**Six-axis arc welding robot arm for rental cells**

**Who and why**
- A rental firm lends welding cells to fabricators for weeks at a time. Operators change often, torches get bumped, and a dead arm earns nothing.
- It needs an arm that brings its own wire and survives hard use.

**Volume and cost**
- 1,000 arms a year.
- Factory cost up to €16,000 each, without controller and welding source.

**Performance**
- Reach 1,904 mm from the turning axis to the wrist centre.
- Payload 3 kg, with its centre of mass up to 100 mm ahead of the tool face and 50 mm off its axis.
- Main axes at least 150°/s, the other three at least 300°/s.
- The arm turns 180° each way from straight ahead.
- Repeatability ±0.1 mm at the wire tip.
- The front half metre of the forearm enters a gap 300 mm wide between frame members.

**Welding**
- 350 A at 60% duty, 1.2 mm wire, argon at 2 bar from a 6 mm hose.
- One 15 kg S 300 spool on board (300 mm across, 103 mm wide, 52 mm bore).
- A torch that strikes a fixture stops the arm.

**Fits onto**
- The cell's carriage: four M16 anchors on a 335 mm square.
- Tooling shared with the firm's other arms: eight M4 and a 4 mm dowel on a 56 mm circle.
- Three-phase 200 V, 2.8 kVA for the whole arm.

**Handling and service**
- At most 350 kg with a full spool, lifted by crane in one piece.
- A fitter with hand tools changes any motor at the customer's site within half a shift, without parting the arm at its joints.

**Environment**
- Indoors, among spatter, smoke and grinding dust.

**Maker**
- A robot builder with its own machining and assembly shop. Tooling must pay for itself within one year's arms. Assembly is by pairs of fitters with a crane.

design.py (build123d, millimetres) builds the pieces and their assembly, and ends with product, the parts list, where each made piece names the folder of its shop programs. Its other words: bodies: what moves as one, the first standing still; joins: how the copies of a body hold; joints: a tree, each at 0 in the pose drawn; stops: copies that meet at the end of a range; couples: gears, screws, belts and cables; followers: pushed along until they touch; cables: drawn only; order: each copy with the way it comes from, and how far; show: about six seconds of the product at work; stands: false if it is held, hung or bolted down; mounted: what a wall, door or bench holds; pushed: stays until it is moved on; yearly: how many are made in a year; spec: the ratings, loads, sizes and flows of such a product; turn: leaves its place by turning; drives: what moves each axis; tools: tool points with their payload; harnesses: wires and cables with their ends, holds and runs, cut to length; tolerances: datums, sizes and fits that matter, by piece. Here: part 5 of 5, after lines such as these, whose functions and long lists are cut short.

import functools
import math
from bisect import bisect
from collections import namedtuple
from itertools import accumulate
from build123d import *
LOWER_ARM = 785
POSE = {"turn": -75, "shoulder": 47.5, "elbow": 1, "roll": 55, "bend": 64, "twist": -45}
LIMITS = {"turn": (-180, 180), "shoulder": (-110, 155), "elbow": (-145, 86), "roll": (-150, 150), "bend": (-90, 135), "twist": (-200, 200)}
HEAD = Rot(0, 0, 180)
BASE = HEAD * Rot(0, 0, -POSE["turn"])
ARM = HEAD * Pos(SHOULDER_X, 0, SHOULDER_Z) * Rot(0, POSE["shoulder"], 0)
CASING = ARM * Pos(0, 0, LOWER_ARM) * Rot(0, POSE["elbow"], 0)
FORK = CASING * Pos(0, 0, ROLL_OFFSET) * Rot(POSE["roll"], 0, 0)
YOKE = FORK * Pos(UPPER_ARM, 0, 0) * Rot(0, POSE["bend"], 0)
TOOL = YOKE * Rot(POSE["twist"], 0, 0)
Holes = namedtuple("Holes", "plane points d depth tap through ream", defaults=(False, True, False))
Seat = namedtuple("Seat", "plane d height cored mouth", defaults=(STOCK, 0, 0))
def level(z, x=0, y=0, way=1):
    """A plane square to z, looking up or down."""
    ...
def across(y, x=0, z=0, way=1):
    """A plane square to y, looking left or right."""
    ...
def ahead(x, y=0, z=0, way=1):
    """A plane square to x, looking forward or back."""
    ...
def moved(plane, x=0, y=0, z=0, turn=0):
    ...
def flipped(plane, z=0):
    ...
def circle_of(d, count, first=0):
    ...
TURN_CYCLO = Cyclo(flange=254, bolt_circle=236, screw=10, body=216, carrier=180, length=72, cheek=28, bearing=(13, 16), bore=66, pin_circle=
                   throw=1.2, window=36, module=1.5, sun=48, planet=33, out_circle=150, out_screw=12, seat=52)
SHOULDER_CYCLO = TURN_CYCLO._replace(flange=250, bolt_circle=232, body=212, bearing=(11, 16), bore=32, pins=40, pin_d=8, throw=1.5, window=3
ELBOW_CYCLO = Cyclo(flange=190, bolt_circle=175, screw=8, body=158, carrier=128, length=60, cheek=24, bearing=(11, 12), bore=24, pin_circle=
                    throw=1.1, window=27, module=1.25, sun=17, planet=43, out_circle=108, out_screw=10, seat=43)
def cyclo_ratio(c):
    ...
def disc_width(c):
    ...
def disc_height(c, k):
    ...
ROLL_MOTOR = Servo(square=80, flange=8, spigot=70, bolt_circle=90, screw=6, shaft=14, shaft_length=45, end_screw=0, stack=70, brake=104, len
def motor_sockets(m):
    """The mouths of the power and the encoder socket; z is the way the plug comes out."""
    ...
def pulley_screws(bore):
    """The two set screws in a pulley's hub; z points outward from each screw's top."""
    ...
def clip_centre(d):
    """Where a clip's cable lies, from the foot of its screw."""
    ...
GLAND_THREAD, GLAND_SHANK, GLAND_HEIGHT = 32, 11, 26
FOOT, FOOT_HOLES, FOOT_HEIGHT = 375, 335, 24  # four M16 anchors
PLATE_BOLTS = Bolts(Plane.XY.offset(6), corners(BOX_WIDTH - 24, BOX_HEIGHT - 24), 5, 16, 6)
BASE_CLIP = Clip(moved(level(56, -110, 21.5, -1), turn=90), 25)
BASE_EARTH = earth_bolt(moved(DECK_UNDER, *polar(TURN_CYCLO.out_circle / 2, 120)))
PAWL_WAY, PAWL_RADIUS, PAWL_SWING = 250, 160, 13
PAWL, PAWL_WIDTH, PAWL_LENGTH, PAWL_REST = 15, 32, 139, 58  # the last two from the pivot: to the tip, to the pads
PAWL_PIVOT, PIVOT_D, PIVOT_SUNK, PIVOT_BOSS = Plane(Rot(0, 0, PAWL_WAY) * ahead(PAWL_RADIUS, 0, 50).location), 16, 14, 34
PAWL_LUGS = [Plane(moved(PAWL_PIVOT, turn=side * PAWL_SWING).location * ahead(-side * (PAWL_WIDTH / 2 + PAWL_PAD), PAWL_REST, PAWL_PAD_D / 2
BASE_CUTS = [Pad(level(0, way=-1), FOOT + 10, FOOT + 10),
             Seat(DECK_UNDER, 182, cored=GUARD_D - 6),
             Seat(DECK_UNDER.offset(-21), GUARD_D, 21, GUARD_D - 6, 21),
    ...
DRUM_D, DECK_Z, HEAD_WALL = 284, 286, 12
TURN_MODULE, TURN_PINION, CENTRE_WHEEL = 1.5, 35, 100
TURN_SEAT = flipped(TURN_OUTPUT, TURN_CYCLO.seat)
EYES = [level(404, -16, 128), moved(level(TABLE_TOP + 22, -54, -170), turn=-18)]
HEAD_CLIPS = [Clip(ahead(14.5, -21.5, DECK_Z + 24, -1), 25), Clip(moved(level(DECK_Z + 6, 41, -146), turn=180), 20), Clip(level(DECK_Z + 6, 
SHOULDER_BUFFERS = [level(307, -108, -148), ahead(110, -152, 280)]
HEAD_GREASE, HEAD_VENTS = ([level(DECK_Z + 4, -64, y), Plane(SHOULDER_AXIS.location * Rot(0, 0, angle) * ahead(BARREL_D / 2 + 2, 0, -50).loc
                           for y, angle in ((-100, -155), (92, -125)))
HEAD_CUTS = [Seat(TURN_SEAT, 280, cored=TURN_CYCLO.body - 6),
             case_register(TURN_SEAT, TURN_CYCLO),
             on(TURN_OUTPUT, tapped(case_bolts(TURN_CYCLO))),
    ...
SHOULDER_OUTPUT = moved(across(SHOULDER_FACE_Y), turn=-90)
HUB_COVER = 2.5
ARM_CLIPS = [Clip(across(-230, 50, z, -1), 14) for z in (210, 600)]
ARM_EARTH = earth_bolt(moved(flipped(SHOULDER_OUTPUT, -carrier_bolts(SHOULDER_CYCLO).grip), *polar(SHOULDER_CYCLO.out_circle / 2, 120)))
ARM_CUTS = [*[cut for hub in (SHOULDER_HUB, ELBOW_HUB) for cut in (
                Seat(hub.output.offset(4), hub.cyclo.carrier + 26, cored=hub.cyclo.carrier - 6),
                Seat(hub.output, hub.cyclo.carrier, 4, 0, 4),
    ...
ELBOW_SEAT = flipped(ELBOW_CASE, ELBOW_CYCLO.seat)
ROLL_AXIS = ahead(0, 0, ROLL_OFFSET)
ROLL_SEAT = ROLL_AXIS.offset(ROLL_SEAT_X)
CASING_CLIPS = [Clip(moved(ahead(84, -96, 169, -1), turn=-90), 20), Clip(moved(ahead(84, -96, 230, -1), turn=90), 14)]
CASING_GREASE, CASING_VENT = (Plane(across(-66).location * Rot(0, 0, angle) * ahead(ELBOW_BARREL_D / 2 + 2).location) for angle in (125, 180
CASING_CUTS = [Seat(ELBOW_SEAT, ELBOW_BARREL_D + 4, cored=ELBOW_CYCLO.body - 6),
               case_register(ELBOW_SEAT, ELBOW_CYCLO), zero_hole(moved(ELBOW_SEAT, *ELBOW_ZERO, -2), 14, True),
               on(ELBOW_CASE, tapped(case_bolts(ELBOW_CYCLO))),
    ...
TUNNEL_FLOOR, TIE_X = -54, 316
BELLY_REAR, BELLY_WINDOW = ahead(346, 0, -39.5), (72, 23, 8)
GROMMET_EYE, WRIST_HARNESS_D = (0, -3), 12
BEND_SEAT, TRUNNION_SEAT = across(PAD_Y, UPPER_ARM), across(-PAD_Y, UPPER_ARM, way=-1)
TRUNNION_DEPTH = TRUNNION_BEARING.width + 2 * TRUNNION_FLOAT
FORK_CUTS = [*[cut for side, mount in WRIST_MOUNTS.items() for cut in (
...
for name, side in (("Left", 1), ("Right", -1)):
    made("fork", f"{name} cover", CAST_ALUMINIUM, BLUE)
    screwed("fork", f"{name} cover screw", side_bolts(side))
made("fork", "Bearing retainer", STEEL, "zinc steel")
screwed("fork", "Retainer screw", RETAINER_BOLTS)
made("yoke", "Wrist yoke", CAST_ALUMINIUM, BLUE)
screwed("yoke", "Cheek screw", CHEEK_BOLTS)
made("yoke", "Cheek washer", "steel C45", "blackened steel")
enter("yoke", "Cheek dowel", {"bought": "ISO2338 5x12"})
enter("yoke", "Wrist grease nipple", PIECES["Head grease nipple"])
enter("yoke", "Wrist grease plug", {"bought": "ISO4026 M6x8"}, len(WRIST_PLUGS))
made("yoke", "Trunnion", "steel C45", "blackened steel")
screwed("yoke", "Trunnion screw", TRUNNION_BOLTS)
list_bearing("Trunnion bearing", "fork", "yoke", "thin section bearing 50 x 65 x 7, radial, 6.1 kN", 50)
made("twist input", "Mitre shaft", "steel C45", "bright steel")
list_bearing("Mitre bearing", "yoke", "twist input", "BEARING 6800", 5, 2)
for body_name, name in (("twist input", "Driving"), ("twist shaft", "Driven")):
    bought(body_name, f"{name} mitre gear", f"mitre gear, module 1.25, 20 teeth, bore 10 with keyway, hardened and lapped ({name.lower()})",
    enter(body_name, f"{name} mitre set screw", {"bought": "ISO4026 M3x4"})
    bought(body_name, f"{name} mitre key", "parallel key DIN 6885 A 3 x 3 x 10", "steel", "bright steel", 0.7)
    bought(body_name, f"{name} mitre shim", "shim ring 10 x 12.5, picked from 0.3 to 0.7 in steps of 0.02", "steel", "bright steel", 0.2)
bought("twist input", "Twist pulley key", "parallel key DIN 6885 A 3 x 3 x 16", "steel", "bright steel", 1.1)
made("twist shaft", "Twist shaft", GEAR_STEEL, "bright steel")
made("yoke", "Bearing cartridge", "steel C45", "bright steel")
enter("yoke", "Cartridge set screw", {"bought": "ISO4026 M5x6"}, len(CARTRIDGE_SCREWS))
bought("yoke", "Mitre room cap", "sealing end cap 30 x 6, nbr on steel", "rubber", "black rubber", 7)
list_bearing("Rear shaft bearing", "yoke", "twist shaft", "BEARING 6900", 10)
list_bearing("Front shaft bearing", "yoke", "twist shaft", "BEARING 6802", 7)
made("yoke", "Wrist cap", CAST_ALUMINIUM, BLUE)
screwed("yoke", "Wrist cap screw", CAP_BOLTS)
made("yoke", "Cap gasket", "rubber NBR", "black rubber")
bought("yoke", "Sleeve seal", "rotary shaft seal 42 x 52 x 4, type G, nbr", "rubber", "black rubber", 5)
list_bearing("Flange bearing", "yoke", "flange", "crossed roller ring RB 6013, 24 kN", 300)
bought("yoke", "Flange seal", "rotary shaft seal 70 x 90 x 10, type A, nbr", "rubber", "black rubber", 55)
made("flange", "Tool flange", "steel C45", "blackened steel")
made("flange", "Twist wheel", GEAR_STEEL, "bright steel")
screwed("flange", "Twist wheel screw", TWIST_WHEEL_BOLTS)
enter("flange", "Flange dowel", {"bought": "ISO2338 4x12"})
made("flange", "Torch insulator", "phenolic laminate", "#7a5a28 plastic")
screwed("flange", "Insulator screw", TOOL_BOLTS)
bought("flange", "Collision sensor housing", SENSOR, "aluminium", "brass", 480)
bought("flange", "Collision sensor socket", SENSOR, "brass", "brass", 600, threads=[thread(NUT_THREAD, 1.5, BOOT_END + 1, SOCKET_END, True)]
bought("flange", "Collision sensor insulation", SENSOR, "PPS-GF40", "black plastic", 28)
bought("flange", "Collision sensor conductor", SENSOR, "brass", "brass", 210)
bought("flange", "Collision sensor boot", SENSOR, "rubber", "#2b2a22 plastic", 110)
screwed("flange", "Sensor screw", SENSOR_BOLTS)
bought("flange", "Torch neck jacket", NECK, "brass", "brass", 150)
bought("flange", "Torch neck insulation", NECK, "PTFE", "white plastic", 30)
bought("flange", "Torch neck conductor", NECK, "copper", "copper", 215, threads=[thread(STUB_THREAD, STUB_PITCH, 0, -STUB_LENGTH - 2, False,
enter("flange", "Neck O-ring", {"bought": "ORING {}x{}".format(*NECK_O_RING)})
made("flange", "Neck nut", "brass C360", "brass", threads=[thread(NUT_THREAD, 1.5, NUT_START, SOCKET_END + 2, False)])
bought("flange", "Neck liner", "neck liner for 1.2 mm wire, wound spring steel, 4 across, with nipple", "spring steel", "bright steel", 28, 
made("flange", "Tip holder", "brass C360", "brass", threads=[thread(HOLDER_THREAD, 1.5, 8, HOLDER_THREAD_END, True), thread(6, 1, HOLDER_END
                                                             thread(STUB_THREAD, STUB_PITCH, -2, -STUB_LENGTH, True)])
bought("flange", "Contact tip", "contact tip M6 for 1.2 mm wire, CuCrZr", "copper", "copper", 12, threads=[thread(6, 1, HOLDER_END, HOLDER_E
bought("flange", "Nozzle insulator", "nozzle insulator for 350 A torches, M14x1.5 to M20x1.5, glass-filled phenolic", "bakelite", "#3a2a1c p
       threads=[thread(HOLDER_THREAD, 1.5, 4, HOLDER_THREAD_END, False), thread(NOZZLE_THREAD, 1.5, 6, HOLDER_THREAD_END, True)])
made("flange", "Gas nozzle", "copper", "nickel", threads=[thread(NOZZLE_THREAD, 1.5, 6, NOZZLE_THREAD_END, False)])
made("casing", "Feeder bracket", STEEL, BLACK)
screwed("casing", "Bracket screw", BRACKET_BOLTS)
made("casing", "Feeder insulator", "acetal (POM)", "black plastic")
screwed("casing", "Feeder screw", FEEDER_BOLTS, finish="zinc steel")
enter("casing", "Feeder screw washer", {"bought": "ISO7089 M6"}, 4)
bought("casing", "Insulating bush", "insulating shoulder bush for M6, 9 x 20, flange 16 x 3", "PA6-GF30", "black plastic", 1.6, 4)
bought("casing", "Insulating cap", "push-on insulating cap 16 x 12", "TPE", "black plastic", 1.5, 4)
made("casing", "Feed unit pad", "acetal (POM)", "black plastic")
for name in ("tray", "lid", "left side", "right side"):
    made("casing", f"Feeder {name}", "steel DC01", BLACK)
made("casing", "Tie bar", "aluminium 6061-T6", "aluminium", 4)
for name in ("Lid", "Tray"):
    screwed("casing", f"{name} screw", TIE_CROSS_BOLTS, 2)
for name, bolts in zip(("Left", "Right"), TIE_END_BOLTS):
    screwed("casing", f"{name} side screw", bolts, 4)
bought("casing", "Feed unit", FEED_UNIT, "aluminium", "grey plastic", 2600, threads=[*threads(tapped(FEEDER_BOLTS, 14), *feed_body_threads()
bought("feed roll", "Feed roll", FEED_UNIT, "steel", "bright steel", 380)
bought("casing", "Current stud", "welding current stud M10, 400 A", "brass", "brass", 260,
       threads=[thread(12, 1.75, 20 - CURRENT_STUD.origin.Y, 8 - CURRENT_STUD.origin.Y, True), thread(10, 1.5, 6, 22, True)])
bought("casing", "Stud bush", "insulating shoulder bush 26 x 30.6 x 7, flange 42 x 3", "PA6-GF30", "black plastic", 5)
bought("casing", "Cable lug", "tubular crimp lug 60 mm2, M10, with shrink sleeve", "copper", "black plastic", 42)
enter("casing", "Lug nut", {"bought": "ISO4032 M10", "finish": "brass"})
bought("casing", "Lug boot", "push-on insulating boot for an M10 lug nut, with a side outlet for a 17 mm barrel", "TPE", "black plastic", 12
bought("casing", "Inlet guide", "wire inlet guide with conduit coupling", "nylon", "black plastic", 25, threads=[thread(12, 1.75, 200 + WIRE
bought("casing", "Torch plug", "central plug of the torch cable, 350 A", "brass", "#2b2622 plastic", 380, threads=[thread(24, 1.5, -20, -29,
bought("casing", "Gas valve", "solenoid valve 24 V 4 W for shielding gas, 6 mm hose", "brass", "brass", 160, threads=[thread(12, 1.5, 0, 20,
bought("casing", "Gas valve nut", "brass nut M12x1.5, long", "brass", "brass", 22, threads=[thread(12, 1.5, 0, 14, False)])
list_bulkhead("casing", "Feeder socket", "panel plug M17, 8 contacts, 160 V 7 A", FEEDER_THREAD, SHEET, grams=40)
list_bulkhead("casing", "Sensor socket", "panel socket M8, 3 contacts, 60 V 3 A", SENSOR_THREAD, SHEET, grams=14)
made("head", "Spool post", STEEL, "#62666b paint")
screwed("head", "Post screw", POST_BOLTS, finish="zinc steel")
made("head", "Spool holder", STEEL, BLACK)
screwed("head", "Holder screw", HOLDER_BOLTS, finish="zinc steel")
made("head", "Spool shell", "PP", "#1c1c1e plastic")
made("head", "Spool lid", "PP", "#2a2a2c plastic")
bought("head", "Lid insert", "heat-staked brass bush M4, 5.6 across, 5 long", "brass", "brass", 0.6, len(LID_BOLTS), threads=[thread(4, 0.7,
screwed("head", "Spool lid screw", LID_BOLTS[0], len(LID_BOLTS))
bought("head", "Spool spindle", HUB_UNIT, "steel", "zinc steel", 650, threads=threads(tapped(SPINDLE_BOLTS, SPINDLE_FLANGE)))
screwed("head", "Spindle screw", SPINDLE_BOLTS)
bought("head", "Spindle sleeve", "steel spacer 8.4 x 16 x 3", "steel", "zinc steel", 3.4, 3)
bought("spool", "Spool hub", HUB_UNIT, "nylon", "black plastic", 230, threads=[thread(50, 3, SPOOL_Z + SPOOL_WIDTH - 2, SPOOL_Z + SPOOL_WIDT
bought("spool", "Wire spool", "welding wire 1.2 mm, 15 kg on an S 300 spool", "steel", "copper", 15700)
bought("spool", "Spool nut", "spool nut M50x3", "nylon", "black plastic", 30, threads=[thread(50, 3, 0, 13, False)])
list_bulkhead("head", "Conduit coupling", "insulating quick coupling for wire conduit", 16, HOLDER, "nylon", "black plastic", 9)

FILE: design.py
# Screws in metal get medium thread lock; threads, motor flanges and carrier faces that close a gear room get liquid gasket. Neither is listed as a join
JOINS = [["Guard tube-1", "Base-1", "press"], ["Turn seal-1", "Turning head-1", "press"], ["Flange seal-1", "Wrist cap-1", "press"], ["Flange dowel-1", "Tool flange-1", "press"],
         ["Mitre room cap-1", "Wrist yoke-1", "press"], ["Lug boot-1", "Lug nut-1", "press"], ["Encoder battery-1", "Battery clip-1", "clamp"], ["Trunnion bearing inner ring-1", "Trunnion-1", "press"],
         *[[ring_copy, "Trunnion-1", "press"] for ring_copy in COPIES["Mitre bearing outer ring"]], *[[ring_copy, "Mitre shaft-1", "press"] for ring_copy in COPIES["Mitre bearing inner ring"]],
         *[[f"{end} shaft bearing {name} ring-1", seat, "press"] for end in ("Rear", "Front") for name, seat in (("outer", "Bearing cartridge-1"), ("inner", "Twist shaft-1"))],
         ["Centre gear bearing inner ring-1", "Turn reducer input gear-1", "press"], ["Sleeve seal-1", "Wrist yoke-1", "press"], ["Fork dowel-1", "Roll reducer flexspline-1", "glue"], ["Cheek dowel-1", "Wrist yoke-1", "press"],
         *[[plug, "Fork-1", "press"] for plug in COPIES["Belly plug"]], *[[cap, bush, "press"] for cap, bush in zip(COPIES["Insulating cap"], COPIES["Insulating bush"])],
         *[[insert, "Spool shell-1", "stake"] for insert in COPIES["Lid insert"]]]


def toleranced(datum, cuts, position=None, *faces):
    """A casting's registers and pin holes, placed from the first register, and the faces that set a bearing's float."""
    spots = [*[point(cut.plane.location, cut.d / 2, 0, cut.mouth - 1.3) for cut in cuts if isinstance(cut, Seat) and cut.mouth],
             *[point(cut.plane.location, cut.d / 2, 0, -4) for cut in cuts if isinstance(cut, Holes) and cut.ream]]
    features = [{"at": spot, "size": "H7", **({"position": position} if k and position else {})} for k, spot in enumerate(spots)]
    return {"general": "ISO 2768-mK", "datums": [point(datum.location), spots[0]], "features": [*features, *[{"at": point(face.location), "place": 0.1} for face in faces]]}


TOLERANCES = {"Base": toleranced(level(0, FOOT / 2 - 10), BASE_CUTS), "Turning head": toleranced(moved(TURN_SEAT, 128), HEAD_CUTS, 0.08),
              "Lower arm": toleranced(moved(SHOULDER_OUTPUT, 80), ARM_CUTS), "Elbow casing": toleranced(moved(ELBOW_SEAT, 90), CASING_CUTS, 0.08),
              "Fork": toleranced(moved(BEND_SEAT, 35), FORK_CUTS, 0.1, moved(TRUNNION_SEAT, 38), moved(TRUNNION_SEAT, 31, 0, -TRUNNION_DEPTH)),
              "Wrist yoke": toleranced(ahead(YOKE_FACE, 0, 50), YOKE_CUTS, 0.04, moved(LEFT_CHEEK, -17, 0, -2), moved(RIGHT_CHEEK, -22)),
              "Wrist cap": toleranced(ahead(CAP_BACK, 0, 50), CAP_CUTS, 0.04)}


# ---------------------------------------------------------------- Joints, gearing and drives
def hinge(name, fixed, moves, place):
    travel = {"range": [limit - POSE[name] for limit in LIMITS[name]]} if name in LIMITS else {}
    return {"name": name, "type": "hinge", "on": fixed, "moves": moves, "at": point(place), "axis": way(place), **travel}


def shaft(name, fixed, place):
    return hinge(name, fixed, name, place)


def geared(follows, drive, ratio, follower, driver, **more):
    return {"follows": follows, "drive": drive, "ratio": ratio, "between": [follower, driver], **more}


def belted(follows, drive, follower, driver, belt):
    return {"follows": follows, "drive": drive, "between": [follower, driver], "belt": belt}


def cyclo_joints(name, train, output):
    c = train.cyclo
    return [*[shaft(f"{name} crank {k + 1}", output, up(place, c.length / 2)) for k, place in enumerate(train.cranks)],
            *[shaft(f"{name} disc {k + 1}", f"{name} crank 1", train.cranks[0] * Pos(side * c.throw, 0, disc_height(c, k) + disc_width(c) / 2)) for k, side in enumerate((1, -1))]]


def cyclo_couples(name, c, sun, sense):
    """The input gear has the reducer's whole ratio to the joint; it turns the cranks, and they swing the discs. sense is 1 where the joint turns the case, -1 where it turns the carrier."""
    low, unit = name.lower(), f"{name} reducer"
    return [geared(sun, low, -sense * cyclo_ratio(c), f"{unit} input gear-1", f"{unit} carrier-1", unit=True),
            *[geared(f"{low} crank {k}", sun, -c.pins / cyclo_ratio(c), f"{unit} crank-{k}", f"{unit} input gear-1", unit=True) for k in (1, 2, 3)],
            *[geared(f"{low} disc {k}", f"{low} crank 1", -1, f"{unit} disc-{k}", f"{unit} crank-1", unit=True) for k in (1, 2)]]


JOINTS = [hinge("turn", "base", "head", up(TURN.case, TURN_CYCLO.length / 2)), hinge("shoulder", "head", "lower arm", up(SHOULDER.case, SHOULDER_CYCLO.length / 2)),
          hinge("elbow", "lower arm", "casing", up(ELBOW.case, ELBOW_CYCLO.length / 2)), hinge("roll", "casing", "fork", at(CASING, ROLL_SEAT.offset(17))),
          hinge("bend", "fork", "yoke", at(YOKE, across(0))), hinge("twist", "yoke", "flange", up(WRIST_OUTPUT, FLANGE_BEARING.width / 2)),
          *cyclo_joints("turn", TURN, "base"), shaft("centre gear", "head", up(TURN.sun, TURN_CYCLO.length)), shaft("turn rotor", "head", MOTORS["Turn"].rotor),
          *cyclo_joints("shoulder", SHOULDER, "lower arm"), shaft("shoulder rotor", "head", MOTORS["Shoulder"].rotor),
          *cyclo_joints("elbow", ELBOW, "lower arm"), shaft("elbow rotor", "casing", MOTORS["Elbow"].rotor),
          shaft("roll input", "casing", at(CASING, ROLL_SEAT)), shaft("roll rotor", "casing", ROLL_LOOP),
          shaft("bend input", "fork", at(FORK, BEND_SEAT)), shaft("bend rotor", "fork", BEND_PLATE),
          shaft("twist shaft", "yoke", up(TWIST_PINION_AT, FRONT_BEARING_X)), shaft("twist input", "yoke", TRUNNION_AT),
          shaft("gearhead output", "fork", TWIST_PLATE), shaft("twist rotor", "fork", up(TWIST_PLATE, -GEARHEAD_LENGTH)),
          {**shaft("stop pawl", "base", at(BASE, PAWL_PIVOT.offset(PAWL / 2))), "range": [-2 * PAWL_SWING, 0]},
          hinge("wire feed", "casing", "feed roll", at(FEEDER, FEED_ROLL)), {**shaft("spool", "head", SPOOL), "holds_by": ["Spool spindle-1", "Spool hub-1"]}]

COUPLES = [*cyclo_couples("Turn", TURN_CYCLO, "centre gear", 1), geared("turn rotor", "centre gear", -CENTRE_WHEEL / TURN_PINION, "Turn pinion-1", "Centre wheel-1"),
           *cyclo_couples("Shoulder", SHOULDER_CYCLO, "shoulder rotor", -1), *cyclo_couples("Elbow", ELBOW_CYCLO, "elbow rotor", 1),
           geared("roll input", "roll", -ROLL_RATIO, "Roll reducer wave generator-1", "Roll reducer flexspline-1", unit=True),
           belted("roll rotor", "roll input", "Roll motor pulley-1", "Roll pulley-1", "Roll belt-1"),
           geared("bend input", "bend", -BEND_RATIO, "Bend reducer wave generator-1", "Bend reducer flexspline-1", unit=True),
           belted("bend rotor", "bend input", "Bend motor pulley-1", "Bend pulley-1", "Bend belt-1"),
           geared("twist shaft", "twist", -TWIST_WHEEL / TWIST_PINION, "Twist shaft-1", "Twist wheel-1"),
           geared("twist input", "twist shaft", -1, "Driving mitre gear-1", "Driven mitre gear-1"),
           belted("gearhead output", "twist input", "Twist motor pulley-1", "Twist pulley-1", "Twist belt-1"),  # this belt also runs by the bend's angle, which only the drive states
           geared("twist rotor", "gearhead output", GEARHEAD_RATIO, "Twist gearhead sun-1", "Twist gearhead carrier-1", unit=True)]

# At full speed the three large motors run at 2975, 2895 and 2980 rpm; at 80% efficiency they give 966, 1520 and 523 N m without end.
# The twist axis has 1.6 mrad of lost motion (spur gears 0.6, mitre gears 0.7, gearhead 0.3): 0.06 each way at the contact tip.
# rated and peak N m at the joint, degrees a second; the amplifiers hold bend and twist to what reducer and mitre gears bear
RATINGS = {"Turn": (950, 2400, 170), "Shoulder": (1500, 3900, 170), "Elbow": (520, 1350, 175), "Roll": (70, 210, 340), "Bend": (22, 43, 340), "Twist": (6, 12, 520)}
DRIVES = [*[{"joint": name.lower(), "by": [f"{name} motor stator-1", f"{name} motor rotor-1"], "rated": rated, "peak": peak, "speed": speed, "brake": True, **({"with": "bend"} if name == "Twist" else {})}
            for name, (rated, peak, speed) in RATINGS.items()],
          {"joint": "wire feed", "by": ["Feed unit-1", "Feed roll-1"], "rated": 3, "peak": 6, "speed": 1050}]


# ---------------------------------------------------------------- Order of assembly
def named(*names):
    """All copies of these pieces; a copy or a group stands for itself."""
    return [copy for name in names for copy in COPIES.get(name, [name])]


def first(*names):
    return {"put": named(*names)}


def put(frame, side, travel, *names):
    """The pieces come along the frame's z axis, from that side."""
    return {"put": named(*names), "from": way(frame, z=side), "travel": travel}


def each(frame, side, travel, *names):
    return [put(frame, side, travel, name) for name in names]


def group(name, *steps):
    return {"group": name, "steps": list(steps)}


def parts_of(unit):
    return [name for name in PIECES if name.startswith(unit) and name.removeprefix(unit).split()[0] not in ("screw", "pulley", "plate")]


def threaded(name):
    return {"put": named(name), "in_place": "threaded"}


def clipped(frame, clip, name):
    return each(at(frame, clip.plane), 1, 30, name, f"{name} screw")


def studded(frame, planes, name):
    return [put(at(frame, plane), 1, 40, copy) for plane, copy in zip(planes, COPIES[name])]


def through_wall(place, name):
    return [put(place, 1, 30, name), put(place, -1, 14, f"{name} nut")]


def pulley_on(place, side, name, bore=WRIST_SHAFT):
    return [put(place, side, 40, name), *[put(at(place, plane), 1, 8, copy) for plane, copy in zip(pulley_screws(bore), COPIES[f"{name} set screw"])]]


def geared_motor(name, train):
    """A cycloidal reducer from the far side; its input gear, which comes loose, is screwed to the motor and goes in with it from the near side."""
    pinion = f"{name} reducer input gear"
    return [group(f"{name} reducer", first(*[part for part in parts_of(f"{name} reducer") if part != pinion]), put(train.case, 1, 120, f"{name} O-ring")),
            *each(train.case, -1, 120, f"@{name} reducer", f"{name} case screw"),
            group(f"{name} motor", first(*parts_of(f"{name} motor")), *each(train.case, -1, 80, pinion, f"{name} pinion screw")),
            put(train.case, 1, 260, f"@{name} motor"), put(train.case, 1, 240, f"{name} motor screw")]


def mitre_on(place, name):
    return [put(place, -1, 30, f"{name} mitre shim"), {"put": named(f"{name} mitre key"), "path": [move(place, 2.2), move(place, z=-20)]}, put(place, -1, 30, f"{name} mitre gear"),
            put(at(place, mitre_screw()), 1, 30, f"{name} mitre set screw")]


def hub_closed(k, name, cover):
    """The halves of the cover, the bell, the gland and its nut close round the harness just off the hub, and slide home along it."""
    return [group(f"{name} hub cover", first(f"Cable bell-{k}"), put(cover, 1, 60, f"Cable gland-{k}"),
                  *[put(at(cover, ahead(0)), side, 80, half) for side, half in zip((1, -1), COPIES[f"{name} hub cover"])], put(cover, -1, 20, f"Gland nut-{k}")),
            *each(cover, 1, 30, f"@{name} hub cover", f"{name} hub screw")]


ROLL_WAY, WRIST_WAY, FEEDER_SIDE, FEEDER_FRONT = at(CASING, ROLL_AXIS), at(YOKE, ahead(0)), at(FEEDER, across(0)), at(FEEDER, ahead(0))
ORDER = [
    first("Base"), *studded(BASE, PAWL_LUGS, "Pawl buffer"), *each(at(BASE, PAWL_PIVOT), 1, 60, "Stop pawl", "Pawl pivot screw"), *each(BASE, -1, 110, "Base earth screw", "Base drain screw"),
    group("head", first("Turning head"), put(HEAD, -1, 140, "Turn seal"),
          # the upper bearing is pressed on while the loose centre gear stands on the anvil
          group("centre gear", first("Turn reducer input gear"), *each(HEAD, 1, 120, "Centre wheel", "Centre wheel screw"), put(HEAD, 1, 30, *parts_of("Centre gear bearing"))),
          group("Turn reducer", first(*[part for part in parts_of("Turn reducer") if part != "Turn reducer input gear"]), *each(HEAD, 1, 120, "Turn O-ring", "@centre gear")),
          *each(HEAD, -1, 130, "@Turn reducer", "Turn case screw")),
    put(HEAD, 1, 100, "@head"), *each(HEAD, -1, 300, "Turn carrier screw", "Guard tube"), *clipped(BASE, BASE_CLIP, "Base clip"),
    *studded(HEAD, EYES, "Eye bolt"), *studded(HEAD, SHOULDER_BUFFERS, "Shoulder buffer"), *studded(HEAD, HEAD_GREASE, "Head grease nipple"), *studded(HEAD, HEAD_VENTS, "Head vent screw"),
    *[step for name, clip in zip(("Riser clip", "Table clip", "Head lead clip"), HEAD_CLIPS) for step in clipped(HEAD, clip, name)],
    group("turn motor", first(*parts_of("Turn motor")), *each(HEAD, -1, 70, "Turn pinion", "Pinion washer", "Turn pinion screw")), *each(HEAD, 1, 300, "@turn motor", "Turn motor screw"),
    *geared_motor("Shoulder", SHOULDER), *each(SHOULDER.case, -1, 100, "Lower arm", "Shoulder carrier screw", "Arm earth screw", "Arm drain screw-1"),
    *[step for name, clip in zip(("Lower lead clip", "Upper lead clip"), ARM_CLIPS) for step in clipped(ARM, clip, name)],
    group("elbow", first("Elbow casing"), *studded(CASING, [CASING_GREASE], "Elbow grease nipple"), *studded(CASING, [CASING_VENT], "Elbow vent screw"),
          *[step for name, clip in zip(("Casing clip", "Casing lead clip"), CASING_CLIPS) for step in clipped(CASING, clip, name)], *each(ELBOW.case, -1, 60, "Elbow buffer", "Elbow buffer screw"),
          *geared_motor("Elbow", ELBOW), group("roll reducer", first(*parts_of("Roll reducer")), *each(ROLL_WAY, -1, 70, "Roll pulley", "Roll pulley screw")),
          *each(ROLL_WAY, 1, 140, "@roll reducer", "Roll case screw", "Roll stop", "Roll stop screw"),
          group("roll motor", first(*parts_of("Roll motor")), *pulley_on(ROLL_DRIVER, -1, "Roll motor pulley", ROLL_MOTOR.shaft)),
          *each(ROLL_WAY, -1, 150, "@roll motor", "Roll motor screw washer", "Roll motor screw"), threaded("Roll belt"), *each(ROLL_WAY, -1, 20, "Belt cover", "Belt cover screw")),
    put(ELBOW.case, 1, 80, "@elbow"), *each(ELBOW.case, -1, 100, "Elbow carrier screw", "Arm drain screw-2"),
    put(ROLL_WAY, 1, 30, "Fork dowel"), put(ROLL_WAY, 1, 160, "Roll liner"), group("fork", first("Fork"), put(ROLL_WAY, -1, 30, "Roll dog screw")),
    put(ROLL_WAY, 1, 40, "@fork"), *each(ROLL_WAY, 1, 750, "Fork screw washer", "Fork screw"), put(ROLL_WAY, 1, 30, "Belly plug"),
    group("yoke", first("Wrist yoke"), put(BEND_PLATE, 1, 20, "Cheek dowel"), put(WRIST_WAY, 1, 40, "Sleeve seal"),
          *studded(YOKE, [WRIST_GREASE], "Wrist grease nipple"), *studded(YOKE, WRIST_PLUGS, "Wrist grease plug")),
    put(at(FORK, ahead(0)), 1, 160, "@yoke"), put(BEND_PLATE, 1, 60, *parts_of("Bend reducer")), put(BEND_PLATE, 1, 50, "Bend case screw"), *each(BEND_PLATE, -1, 190, "Cheek washer", "Cheek screw"),
    # one bearing is pressed onto the bare shaft, and by its outer ring into the trunnion; the other by both rings at once, with shaft and trunnion on a stepped anvil
    group("mitre shaft", first("Mitre shaft"), put(TRUNNION_AT, -1, 60, "Mitre bearing outer ring-2", "Mitre bearing inner ring-2")),
    group("trunnion", first("Trunnion"), put(TRUNNION_AT, 1, 30, *parts_of("Trunnion bearing")), put(TRUNNION_AT, 1, 60, "@mitre shaft"),
          put(TRUNNION_AT, -1, 30, "Mitre bearing outer ring-1", "Mitre bearing inner ring-1"), *mitre_on(MITRES[0], "Driving")),
    *each(TRUNNION_AT, 1, 80, "@trunnion", "Trunnion screw", "Bearing retainer", "Retainer screw"),
    group("twist shaft", first("Twist shaft"), put(WRIST_WAY, -1, 120, *parts_of("Front shaft bearing")), put(WRIST_WAY, -1, 120, "Bearing cartridge"), put(WRIST_WAY, -1, 40, *parts_of("Rear shaft bearing")),
          *mitre_on(MITRES[1], "Driven")),
    put(WRIST_WAY, 1, 150, "@twist shaft"),
    group("flange", first("Tool flange"), put(WRIST_WAY, -1, 30, *parts_of("Flange bearing")), *each(WRIST_WAY, -1, 30, "Twist wheel", "Twist wheel screw"), put(WRIST_WAY, 1, 20, "Flange dowel")),
    put(WRIST_WAY, 1, 50, "@flange"), put(TRUNNION_AT, 1, 20, "Cartridge set screw"), put(TRUNNION_AT, -1, 20, "Mitre room cap"),
    *each(WRIST_WAY, 1, 50, "Cap gasket", "Wrist cap", "Wrist cap screw", "Flange seal"),
    group("bend motor", first("Bend motor plate"), put(BEND_PLATE, -1, 40, *parts_of("Bend motor")), put(BEND_PLATE, -1, 110, "Bend motor screw"), *pulley_on(BEND_DRIVER, -1, "Bend motor pulley")),
    *each(BEND_PLATE, 1, 140, "@bend motor", "Bend plate screw"), threaded("Bend belt"), *pulley_on(BEND_DRIVEN, 1, "Bend pulley"),
    group("twist motor", first("Twist motor plate"), put(TWIST_PLATE, -1, 40, *parts_of("Twist gearhead"), *parts_of("Twist motor")),
          put(TWIST_PLATE, -1, 160, "Twist motor screw"), *pulley_on(TWIST_DRIVER, -1, "Twist motor pulley")),
    *each(TWIST_PLATE, 1, 180, "@twist motor", "Twist plate screw"), put(at(MITRE_SHAFT_AT, keyseat_plane(MITRE_KEY)), 1, 8, "Twist pulley key"),
    threaded("Twist belt"), *pulley_on(TWIST_PULLEY, 1, "Twist pulley"),
    *each(FEEDER, 1, 60, "Feeder bracket", "Bracket screw", "Feeder insulator"),
    group("feeder tray", first("Feeder tray"), put(FEEDER_SIDE, 1, 180, "Tie bar-3", "Tie bar-4"), put(FEEDER_FRONT, 1, 20, "Tray screw-1", "Tray screw-2"), put(FEEDER_FRONT, -1, 20, "Tray screw-3", "Tray screw-4"),
          put(FEEDER_SIDE, 1, 180, "Feed unit pad"), put(FEEDER_SIDE, 1, 180, "Feed unit", "Feed roll"),
          put(FEEDER_FRONT, -1, 32, "Gas valve"), put(FEEDER_FRONT, 1, 40, "Gas valve nut"), *through_wall(FEEDER_FRONT, "Feeder socket"), *through_wall(FEEDER_FRONT, "Sensor socket"),
          *each(FEEDER_SIDE, 1, 40, "Current stud", "Stud bush"), put(FEEDER_FRONT, -1, 110, "Inlet guide")),
    put(FEEDER, 1, 240, "@feeder tray"), *each(FEEDER, -1, 38, "Insulating bush", "Feeder screw washer", "Feeder screw", "Insulating cap"), put(FEEDER_FRONT, 1, 34, "Torch plug"),
    *hub_closed(1, "Shoulder", HUB_COVERS[0]), *hub_closed(2, "Elbow", HUB_COVERS[1]),
    {"put": named("Belly grommet"), "path": [move(FORK, -12), move(FORK, 0, 0, 40), move(FORK, 700)]},
    group("connector plate", first("Connector plate"), *each(PLATE, -1, 30, "Standoff", "Battery board", "Board screw"),
          group("battery", first("Battery clip"), put(at(PLATE, ahead(0)), 1, 50, "Encoder battery")), *each(PLATE, -1, 30, "@battery", "Battery clip screw"),
          *each(PLATE, 1, 40, "Power socket", "Power socket screw", "Encoder socket", "Encoder socket screw"), *through_wall(PLATE, "Base feeder socket"), *through_wall(PLATE, "Gas inlet")),
    *each(PLATE, 1, 40, "@connector plate", "Connector plate screw"), *each(BASE, -1, 30, "Base floor", "Base floor screw"),
    *each(TORCH, 1, 30, "Torch insulator", "Insulator screw"), put(TORCH, 1, 30, *parts_of("Collision sensor")), put(TORCH, 1, 110, "Sensor screw"),
    group("neck", first(*parts_of("Torch neck")), put(TORCH, -1, 20, "Neck O-ring"), {"put": named("Neck nut"), "along": "Torch neck jacket-1"}, put(TORCH * NECK_TIP, 1, 30, "Tip holder"), threaded("Neck liner"),
          *each(TORCH * NECK_TIP, 1, 90, "Contact tip", "Nozzle insulator", "Gas nozzle")),
    put(TORCH, 1, 40, "@neck"),
    *each(BEND_PLATE, 1, 30, "Left cover", "Left cover screw"), *each(TWIST_PLATE, 1, 30, "Right cover", "Right cover screw"),

    group("feeder lid", first("Feeder lid"), put(FEEDER, -1, 80, "Tie bar-1", "Tie bar-2"), put(FEEDER, 1, 30, "Lid screw")),
    put(FEEDER_SIDE, -1, 20, "Feeder right side"), put(FEEDER, 1, 90, "@feeder lid"), put(FEEDER_SIDE, -1, 20, "Right side screw"), *each(FEEDER_SIDE, 1, 40, "Feeder left side", "Left side screw", "Cable lug", "Lug nut", "Lug boot"),
    *each(SPOOL, 1, 60, "Spool post", "Post screw", "Spool holder", "Holder screw"), *through_wall(at(HEAD, WIRE_OUTLET), "Conduit coupling"),
    *each(SPOOL, 1, 80, "Spool shell", "Spindle sleeve"), *studded(SPOOL, [bolts.plane for bolts in LID_BOLTS], "Lid insert"),
    put(SPOOL, 1, 80, "Spool spindle", "Spool hub"), put(SPOOL, -1, 30, "Spindle screw"), *each(SPOOL, 1, 140, "Wire spool", "Spool nut", "Spool lid"),
    *studded(SPOOL, [bolts.plane for bolts in LID_BOLTS], "Spool lid screw"),
]

# ---------------------------------------------------------------- Wiring
# The amplifiers, brake outputs, inputs and the two-channel stop circuit are in the cabinet; the arm's wiring ends at the base's sockets.
#   200 V three-phase, one amplifier an axis   power socket     turn 12 A, shoulder 20 A (two wires a phase), elbow 7 A, roll 2.8 A, bend and twist 1.6 A
#   protective earth                           power socket     a wire to each motor, which earths its link, and to a screw in the base and in the lower arm
#   24 V, brake outputs                        power socket     a pair to each brake, 0.3 to 1 A; the stop circuit drops them with the servo power
#   5 V and serial data, encoder inputs        encoder socket   a screened cable to each encoder, 0.15 A
#   3.6 V, backup cell                         battery board    a pair to each encoder
#   42 V and 24 V, welder interface            feeder socket    a pair to the feed motor, 2.5 A (5 A at its peak); a screened cable for its encoder, the gas valve (0.2 A) and the collision sensor,
#                                                               whose break contact is reached by a pair in the torch cable with a plug of its own at each end
#   welding current, power source              welding lead     to the feeder's stud, and on through the torch cable
def end(copy, by, place, **more):
    return {"on": copy, "by": by, "at": point(place), "out": way(place), "row": way(place, 1, 0, 0), **more}


def earthed(name, frame, bolts, angle):
    place = at(frame, moved(bolts.plane, z=-bolts.grip, turn=angle))
    return {"on": f"{name}-1", "by": f"ring M{bolts.size}", "at": point(place), "out": way(place, 1, 0, 0), "row": way(place)}


def held(name, frame, clip):
    place = at(frame, clip.plane)
    return {"by": f"{name}-1", "at": point(place, *clip_centre(clip.d)), "along": way(place, 0, 1, 0)}


def breakout(frame, plane):
    return {"at": point(at(frame, plane)), "along": way(at(frame, plane))}


def led(frame, *points):
    return [point(frame, *p) for p in points]


def run(cover, *via):
    return {"via": list(via), "cover": cover} if cover else list(via)


# power plug, encoder plug, size of the phase wires, wires a phase, amps a wire, amps of the brake
MOTOR_WIRING = {"Turn": ("M23 6", "M17 6", "4 mm2", 1, 12, 0.5), "Shoulder": ("M23 9", "M17 6", "2.5 mm2", 2, 10, 1), "Elbow": ("M12 power 6", "M12 6", "1.5 mm2", 1, 7, 0.5),
                "Roll": ("M12 power 6", "M8 6", "AWG20", 1, 2.8, 0.4), "Bend": ("Mini-Fit 2x3", "Micro-Fit 2x3", "AWG24", 1, 1.6, 0.3), "Twist": ("Mini-Fit 2x3", "Micro-Fit 2x3", "AWG24", 1, 1.6, 0.3)}
# net, pin of the feeder's connectors, colour, amps
FEED_MOTOR_WIRES = [("FEED+", 1, "red", 2.5), ("FEED-", 2, "blue", 2.5)]
FEEDER_CORES = [("+24V", 3, "brown", 0.3), ("0V", 4, "white", 0.1), ("GAS", 5, "green", 0.2), ("FEED A", 6, "yellow", 0.02), ("FEED B", 7, "grey", 0.02), ("SHOCK", 8, "pink", 0.02)]
WELDING_AMPS, TORCH_STRANDS = 270, 8  # 350 A at 60% duty
motor_ends, motor_wires, encoder_cables = {}, [], []
for axis, (name, (power_plug, encoder_plug, size, strands, amps, brake_amps)) in enumerate(MOTOR_WIRING.items()):
    low, net = name.lower(), name.upper()
    for role, plug, mouth in zip(("power", "encoder"), (power_plug, encoder_plug), motor_sockets(MOTORS[name].servo)):
        motor_ends[f"{low} {role}"] = end(f"{name} motor encoder-1", plug, at(MOTORS[name].case, mouth))
    leads = [*[(phase, f"{size} {colour}", amps) for phase, colour in (("U", "red"), ("V", "white"), ("W", "black")) for _ in range(strands)], ("PE", f"{size} green-yellow", 0),
             *[(pole, f"{'AWG22' if brake_amps > 0.3 else 'AWG26'} {colour}", brake_amps) for pole, colour in (("BRAKE+", "orange"), ("BRAKE-", "grey"))]]
    for pin, (lead, wire, load) in enumerate(leads, 1):
        contact = 1 + sum(w[1].startswith("power") for w in motor_wires)
        motor_wires.append([lead if lead == "PE" else f"{net} {lead}", f"power.{contact}", f"{low} power.{pin}", f"{wire} flex", load])
    motor_wires += [[f"BAT{axis + 1}", f"board.{2 * axis + 1}", f"{low} encoder.5", "AWG26 violet flex", 0.001], ["GND", f"board.{2 * axis + 2}", f"{low} encoder.6", "AWG26 blue flex", 0.001]]
    encoder_cables.append({"kind": "4x0.14 screened robot cable", "from": "signals", "to": f"{low} encoder",
                           "cores": [[f"{net} {core}", str(4 * axis + k), str(k), colour, load] for k, (core, colour, load) in
                                     enumerate((("5V", "red", 0.15), ("0V", "black", 0.15), ("DATA+", "green", 0.02), ("DATA-", "yellow", 0.02)), 1)]})
motor_ends["roll power"]["exit"] = way(CASING, 1, 0, 1)

ARM_HARNESS = {
    "name": "Arm", "after": "@feeder tray",
    "ends": {**motor_ends, "board": {"board": "Battery board-1", "ref": "J3"},
             # the 41st pole is the insert's own earth terminal, which makes contact first
             **{name: end("Connector plate-1", "heavy-duty 41", up(at(PLATE, socket), -12) * Rot(180, 0, 90), drawn=piece, amps=16, mm2=4, keyed=f"coding pins for {name}")
                for name, piece, socket in zip(("power", "signals"), ("Power socket-1", "Encoder socket-1"), BASE_SOCKETS)},
             "welder": end("Connector plate-1", "M17 8", at(PLATE, flipped(BASE_FEEDER_SOCKET, -PLATE_BOLTS.grip - 8)), drawn="Base feeder socket-1"),
             "gas in": end("Gas inlet-1", "fitting", at(PLATE, flipped(BASE_GAS_PORT, -PLATE_BOLTS.grip - 8))),
             "base earth": earthed("Base earth screw", BASE, BASE_EARTH, 170), "arm earth": earthed("Arm earth screw", ARM, ARM_EARTH, -60),
             "feeder": end("Feeder socket-1", "M17 8", at(FEEDER, FEEDER_SOCKET.offset(12))), "gas out": end("Gas valve-1", "fitting", at(FEEDER, GAS_PORT.offset(26)))},
    "holds": {"box": breakout(BASE, ahead(-165, 0, 48)), "base": held("Base clip", BASE, BASE_CLIP), "riser": held("Riser clip", HEAD, HEAD_CLIPS[0]),
              "deck": breakout(HEAD, level(DECK_Z + 46)), "table": held("Table clip", HEAD, HEAD_CLIPS[1]),
              **{f"gland {k}": {"by": f"Cable gland-{k}", "at": point(cover, z=HUB_COVER + BELL_WALL + GLAND_HEIGHT - 5), "along": way(cover), "after": f"@{name} hub cover"}
                 for k, (name, cover) in enumerate(zip(("Shoulder", "Elbow"), HUB_COVERS), 1)}, "hub": breakout(ARM, level(90, 0, -195)),
              "casing": held("Casing clip", CASING, CASING_CLIPS[0]), "fan": breakout(CASING, across(-76, 72, 188)),
              "tunnel": {"tie": "Fork-1", **breakout(FORK, ahead(TIE_X, 0, TUNNEL_FLOOR + 6))}, "belly": breakout(FORK, moved(BELLY_REAR, *GROMMET_EYE, 24))},
    "runs": [run("ties", "power", 152, "box"), run("ties", "signals", 137, "box"), run("ties", "board", 150, "box"), run("", "welder", 125, "box"), run("", "gas in", 145, "box"),
             run("", "box", 150, "base earth"), run("", "hub", 150, "arm earth"),
             # across the turn and roll axes the wires lie loose and greased, each free to twist by itself, with a loop that takes part of the travel as bending
             run("braid", "box", 56, "base"), run("", "base", 720, *led(BASE, (-55, 30, 40), (-5, 95, 36), (70, 100, 32), (115, 45, 30), (80, -2, 30), (18, 0, 52), (0, 0, 105), (0, 0, 240)), "riser"),
             run("braid", "riser", 22, "deck"),
             run("braid", "deck", 260, *led(HEAD, (-8, 40, 372), (-60, 92, 350), (-123, 87, 385)), "turn power"), run("braid", "deck", 210, *led(HEAD, (-10, 40, 378), (-42, 84, 376), (-79, 87, 400)), "turn encoder"),
             run("braid", "deck", 190, *led(HEAD, (28, 22, 372), (90, 40, 385)), "shoulder power"), run("braid", "deck", 240, *led(HEAD, (30, 18, 364), (130, 38, 370)), "shoulder encoder"),
             run("spiral", "deck", 220, *led(HEAD, (2, -30, 378), (10, -75, 360), (20, -105, 315)), "table", 510, *led(HEAD, (30, -250, 322), (80, -355, 400), (132, -360, 478), (149, -305, 504)), "gland 1",
                 135, *led(ARM, (0, -232, 0), (0, -200, 30)), "hub", 760, *led(ARM, (20, -180, 400), (0, -187, LOWER_ARM - 70), (0, -195, LOWER_ARM - 30), (0, -224, LOWER_ARM)), "gland 2",
                 520, *led(CASING, (0, -295, 1), (12, -348, 32), (45, -345, 120), (68, -240, 178)), "casing", 20, "fan"),
             run("braid", "fan", 230, *led(CASING, (50, -35, 165), (18, -10, 110), (12, 5, 79)), "elbow power"), run("braid", "fan", 225, *led(CASING, (40, -40, 165), (-10, -12, 110), (-12, 8, 79)), "elbow encoder"),
             run("sleeve", "fan", 108, "roll power"), run("sleeve", "fan", 150, *led(CASING, (40, -42, 172), (-14, -30, 146)), "roll encoder"),
             run("", "fan", 75, "feeder"), run("", "fan", 300, *led(CASING, (88, -50, 205), (112, -78, 262), (96, -72, 300), (40, -52, 284)), "gas out"),
             run("", "fan", 340, *led(CASING, (82, -32, 202), (122, -11, 216)), *led(FORK, (275, 0, -14)), "tunnel"), run("braid", "tunnel", 55, "belly"),
             run("sleeve", "belly", 80, "bend power"), run("sleeve", "belly", 74, "bend encoder"),
             run("sleeve", "belly", 225, *led(FORK, (440, -28, -66), (505, -28, -66), (524, 5, -62)), "twist power"), run("sleeve", "belly", 260, *led(FORK, (440, -32, -48), (503, -30, -48), (520, 20, -52)), "twist encoder")],
    "wires": [*motor_wires, *[["PE", f"power.{pole}", f"{name} earth.1", "2.5 mm2 green-yellow flex", 0] for name, pole in (("base", 41), ("arm", 40))],
              *[[net, f"welder.{pin}", f"feeder.{pin}", f"0.75 mm2 {colour} flex", amps] for net, pin, colour, amps in FEED_MOTOR_WIRES]],
    "cables": [*encoder_cables, {"kind": "PU hose 6x4 blue", "d": 6, "from": "gas in", "to": "gas out"},
               {"kind": "6x0.14 screened robot cable", "from": "welder", "to": "feeder", "cores": [[net, str(pin), str(pin), colour, amps] for net, pin, colour, amps in FEEDER_CORES]}]}

BATTERY = at(PLATE, BATTERY_CLIP.plane) * Pos(clip_centre(BATTERY_CLIP.d))
BATTERY_LEADS = {
    "name": "Battery", "after": "Battery clip screw-1",
    "ends": {"cell": end("Encoder battery-1", "lead", at(BATTERY, across(25))), "board": {"board": "Battery board-1", "ref": "J1"}},
    "runs": [run("twisted", "cell", 90, "board")],
    "wires": [["CELL1", "cell.1", "board.1", "AWG26 red", 0.001], ["GND", "cell.2", "board.2", "AWG26 black", 0.001]]}

FEEDER_WIRES = {
    "name": "Feeder", "after": "Torch plug-1",
    "ends": {"socket": end("Feeder tray-1", "M17 8", at(FEEDER, flipped(FEEDER_SOCKET, -10)), drawn="Feeder socket-1"),
             "unit": end("Feed unit-1", "Micro-Fit 2x4", at(FEEDER, across(8, -70, 50, -1))), "valve": end("Gas valve-1", "lead", at(FEEDER, ahead(-33, -18, 182, -1))),
             "link": end("Feed unit-1", "JST XH 2", at(FEEDER, across(8, -60, 150, -1))), "sensor": end("Sensor socket-1", "solder", at(FEEDER, flipped(SENSOR_SOCKET, -10)))},
    "holds": {"split": breakout(FEEDER, ahead(-40, -48, 62))},
    "runs": [run("ties", "socket", 31, "split"), run("ties", "split", 65, "unit"), run("ties", "split", 175, *led(FEEDER, (-75, -45, 110), (-65, -28, 175)), "valve"), run("", "valve", 60, "link"),
             run("twisted", "split", 165, *led(FEEDER, (-66, -42, 90), (-52, -28, 146), (-32, -14, 158)), "sensor")],
    "wires": [*[[net, f"socket.{pin}", f"unit.{pin}", f"0.75 mm2 {colour}", amps] for net, pin, colour, amps in FEED_MOTOR_WIRES],
              *[[net, f"socket.{pin}", {"GAS": "valve.1", "SHOCK": "sensor.2"}.get(net, f"unit.{pin}"), f"AWG22 {colour}", amps] for net, pin, colour, amps in FEEDER_CORES],
              ["+24V", "link.1", "valve.2", "AWG22 brown", 0.2], ["+24V", "socket.3", "sensor.1", "AWG22 brown", 0.02]]}

GAS_LINK = {
    "name": "Gas link", "after": "Torch plug-1",
    "ends": {"valve": end("Gas valve-1", "fitting", at(FEEDER, flipped(GAS_PORT, -36))), "block": end("Feed unit-1", "fitting", at(FEEDER, across(-16, -60, WIRE_Z, -1)))},
    "runs": [run("", "valve", 150, *led(FEEDER, (-80, -52, 160), (-68, -52, 115)), "block")],
    "cables": [{"kind": "PU hose 6x4 blue", "d": 6, "from": "valve", "to": "block"}]}

WELDING_LEAD = {
    "name": "Welding lead", "after": "Cable lug-1",
    "ends": {"source": {"by": "open", "body": "head", "at": point(HEAD, -170, -84, 312), "out": way(HEAD, 1, 0, 0)},
             "stud": end("Current stud-1", "ring M10", at(at(FEEDER, LUG_SEAT), moved(ahead(LUG_LENGTH, 0, LUG_BARREL / 2 + 0.5), turn=90)), drawn="Cable lug-1")},
    "holds": {"head": held("Head lead clip", HEAD, HEAD_CLIPS[2]), "lower": held("Lower lead clip", ARM, ARM_CLIPS[0]), "upper": held("Upper lead clip", ARM, ARM_CLIPS[1]),
              "casing": held("Casing lead clip", CASING, CASING_CLIPS[1])},
    "runs": [run("", "source", 205, *led(HEAD, (-50, -86, 312)), "head", 700, *led(HEAD, (5, -255, 272), (70, -335, 228), (145, -325, 275), (185, -280, 400)),
                 *led(ARM, (76, -252, 70)), "lower", 404, *led(ARM, (112, -240, 400)), "upper", 650, *led(ARM, (85, -246, LOWER_ARM - 60)),
                 *led(CASING, (110, -246, 60), (90, -228, 190)), "casing", 315, *led(CASING, (72, 0, 198), (50, 85, 200), (-10, 108, 216)), "stud")],
    "cables": [{"kind": "1x60 black welding robot cable", "d": ARM_CLIPS[0].d, "from": "source", "to": "stud", "cores": [["WELD", "1", "1", "black", WELDING_AMPS]]}]}


def torch_end(copy, by, place):
    """The copper strands lie round the gas hose."""
    return end(copy, by, place, pins={str(k): point(place, *p) for k, p in enumerate(circle_of(17, TORCH_STRANDS), 1)})


TORCH_CABLE = {
    "name": "Torch cable", "after": "Torch plug-1",
    "ends": {"feeder": torch_end("Torch plug-1", "lead", at(FEEDER, ahead(TORCH_PLUG_END, 0, WIRE_Z))), "torch": torch_end("Collision sensor conductor-1", "screw", at(TORCH, flipped(Plane.XY, INSULATOR + 4))),
             "signal": end("Sensor socket-1", "M8 3", at(FEEDER, SENSOR_SOCKET.offset(12))), "contact": end("Collision sensor housing-1", "JST PH 2", at(TORCH, SENSOR_PLUG))},
    "holds": {"rear": breakout(CASING, ROLL_AXIS.offset(80)), "front": breakout(TOOL, ahead(135))},
    "runs": [run("sleeve", "feeder", 20, "rear", 999, *led(FORK, (200, 0, 3), (500, 0, 14), (780, 0, 38)), *led(YOKE, (90, 0, 0)), "front", 55, "torch"),
             run("sleeve", "signal", 130, "rear"), run("sleeve", "front", 55, "contact")],
    "wires": [*[["WELD", f"feeder.{k}", f"torch.{k}", "10 mm2 black flex", WELDING_AMPS / TORCH_STRANDS] for k in range(1, TORCH_STRANDS + 1)],
              ["+24V", "signal.1", "contact.1", "AWG24 brown flex", 0.02], ["SHOCK", "signal.2", "contact.2", "AWG24 pink flex", 0.02]],
    "cables": [{"kind": "gas hose 8x6 with a wound steel liner 4x1.6 inside", "d": 8, "from": "feeder", "to": "torch"}]}

HARNESSES = [ARM_HARNESS, BATTERY_LEADS, FEEDER_WIRES, GAS_LINK, WELDING_LEAD, TORCH_CABLE]


# It is 2 m long, for its ends stand up to 1.92 m apart with the arm swung down. The slack bows out on the spool's side, clear of the lower arm
CONDUIT_BOW = [("head", (-50, 210, 1175), (1, 0.35, -0.05)), ("head", (220, 340, 1110), (1, 0.65, -0.3)), ("lower arm", (590, 600, 1040), (1, 0.7, 0.35)),
               ("lower arm", (680, 650, 1170), (0.1, -0.2, 1)), ("casing", (560, 250, 1310), (-0.35, -1, 0.1)), ("casing", (580, 15, 1460), (1, -0.4, 0.55))]
CONDUIT = {"d": 11, "finish": "#2a2f9e plastic", "through": [
    ["head", point(at(HEAD, WIRE_OUTLET), z=30), way(HEAD, 0.3, 0, 1)],
    *[[link, point(HEAD, *place), way(HEAD, *heading)] for link, place, heading in CONDUIT_BOW],
    ["casing", point(at(FEEDER, WIRE_INLET)), way(FEEDER, 1, 0, 0)]]}

product = {
    "name": "Six-axis arc welding robot arm",
    "yearly": 1000,
    "pieces": PIECES,
    "bodies": BODIES,
    "joins": JOINS,
    "joints": JOINTS,
    "couples": COUPLES,
    "stops": [{"joint": "stop pawl", "at": -2 * k * PAWL_SWING, "between": ["Stop pawl-1", pad]} for k, pad in enumerate(COPIES["Pawl buffer"])],
    "followers": [{"joint": "stop pawl", "between": ["Stop pawl-1", "Turning head-1"], "pushed": True}],
    "drives": DRIVES,
    "tools": [{"on": "Tool flange-1", "at": point(TORCH), "payload_kg": 3}],
    "harnesses": HARNESSES,
    "cables": [CONDUIT],
    "order": ORDER,
    "tolerances": TOLERANCES,
    "show": [{"move": {"shoulder": -40, "elbow": -15, "roll": -55, "bend": -40, "twist": 120}, "seconds": 1.2},
             {"move": {"turn": 50, "shoulder": -18, "elbow": 8, "roll": -105, "bend": -5, "twist": 205}, "seconds": 1.2},
             {"move": {"turn": 25, "shoulder": -24, "elbow": 18, "roll": -55, "bend": -20, "twist": 100, "wire feed": 720, "spool": 100}, "seconds": 1.5, "steady": True},
             {"move": {"turn": 0, "shoulder": -18, "elbow": 8, "roll": -5, "bend": -5, "twist": 0, "wire feed": 1440, "spool": 200}, "seconds": 1.5, "steady": True},
             {"move": {"shoulder": 0, "elbow": 0, "roll": 0, "bend": 0}, "seconds": 0.8}],
    "stands": False,
    "mounted": ["Base-1"],
    "spec": {"grams": 315000, "volts": 200, "watts": 2800,
             "flows": [{"of": "argon", "bar": 2, "in": point(TORCH, z=INSULATOR + 8), "out": point(TORCH * NECK_TIP, 6, 0, NOZZLE_LENGTH), "bore": 2}]},
}
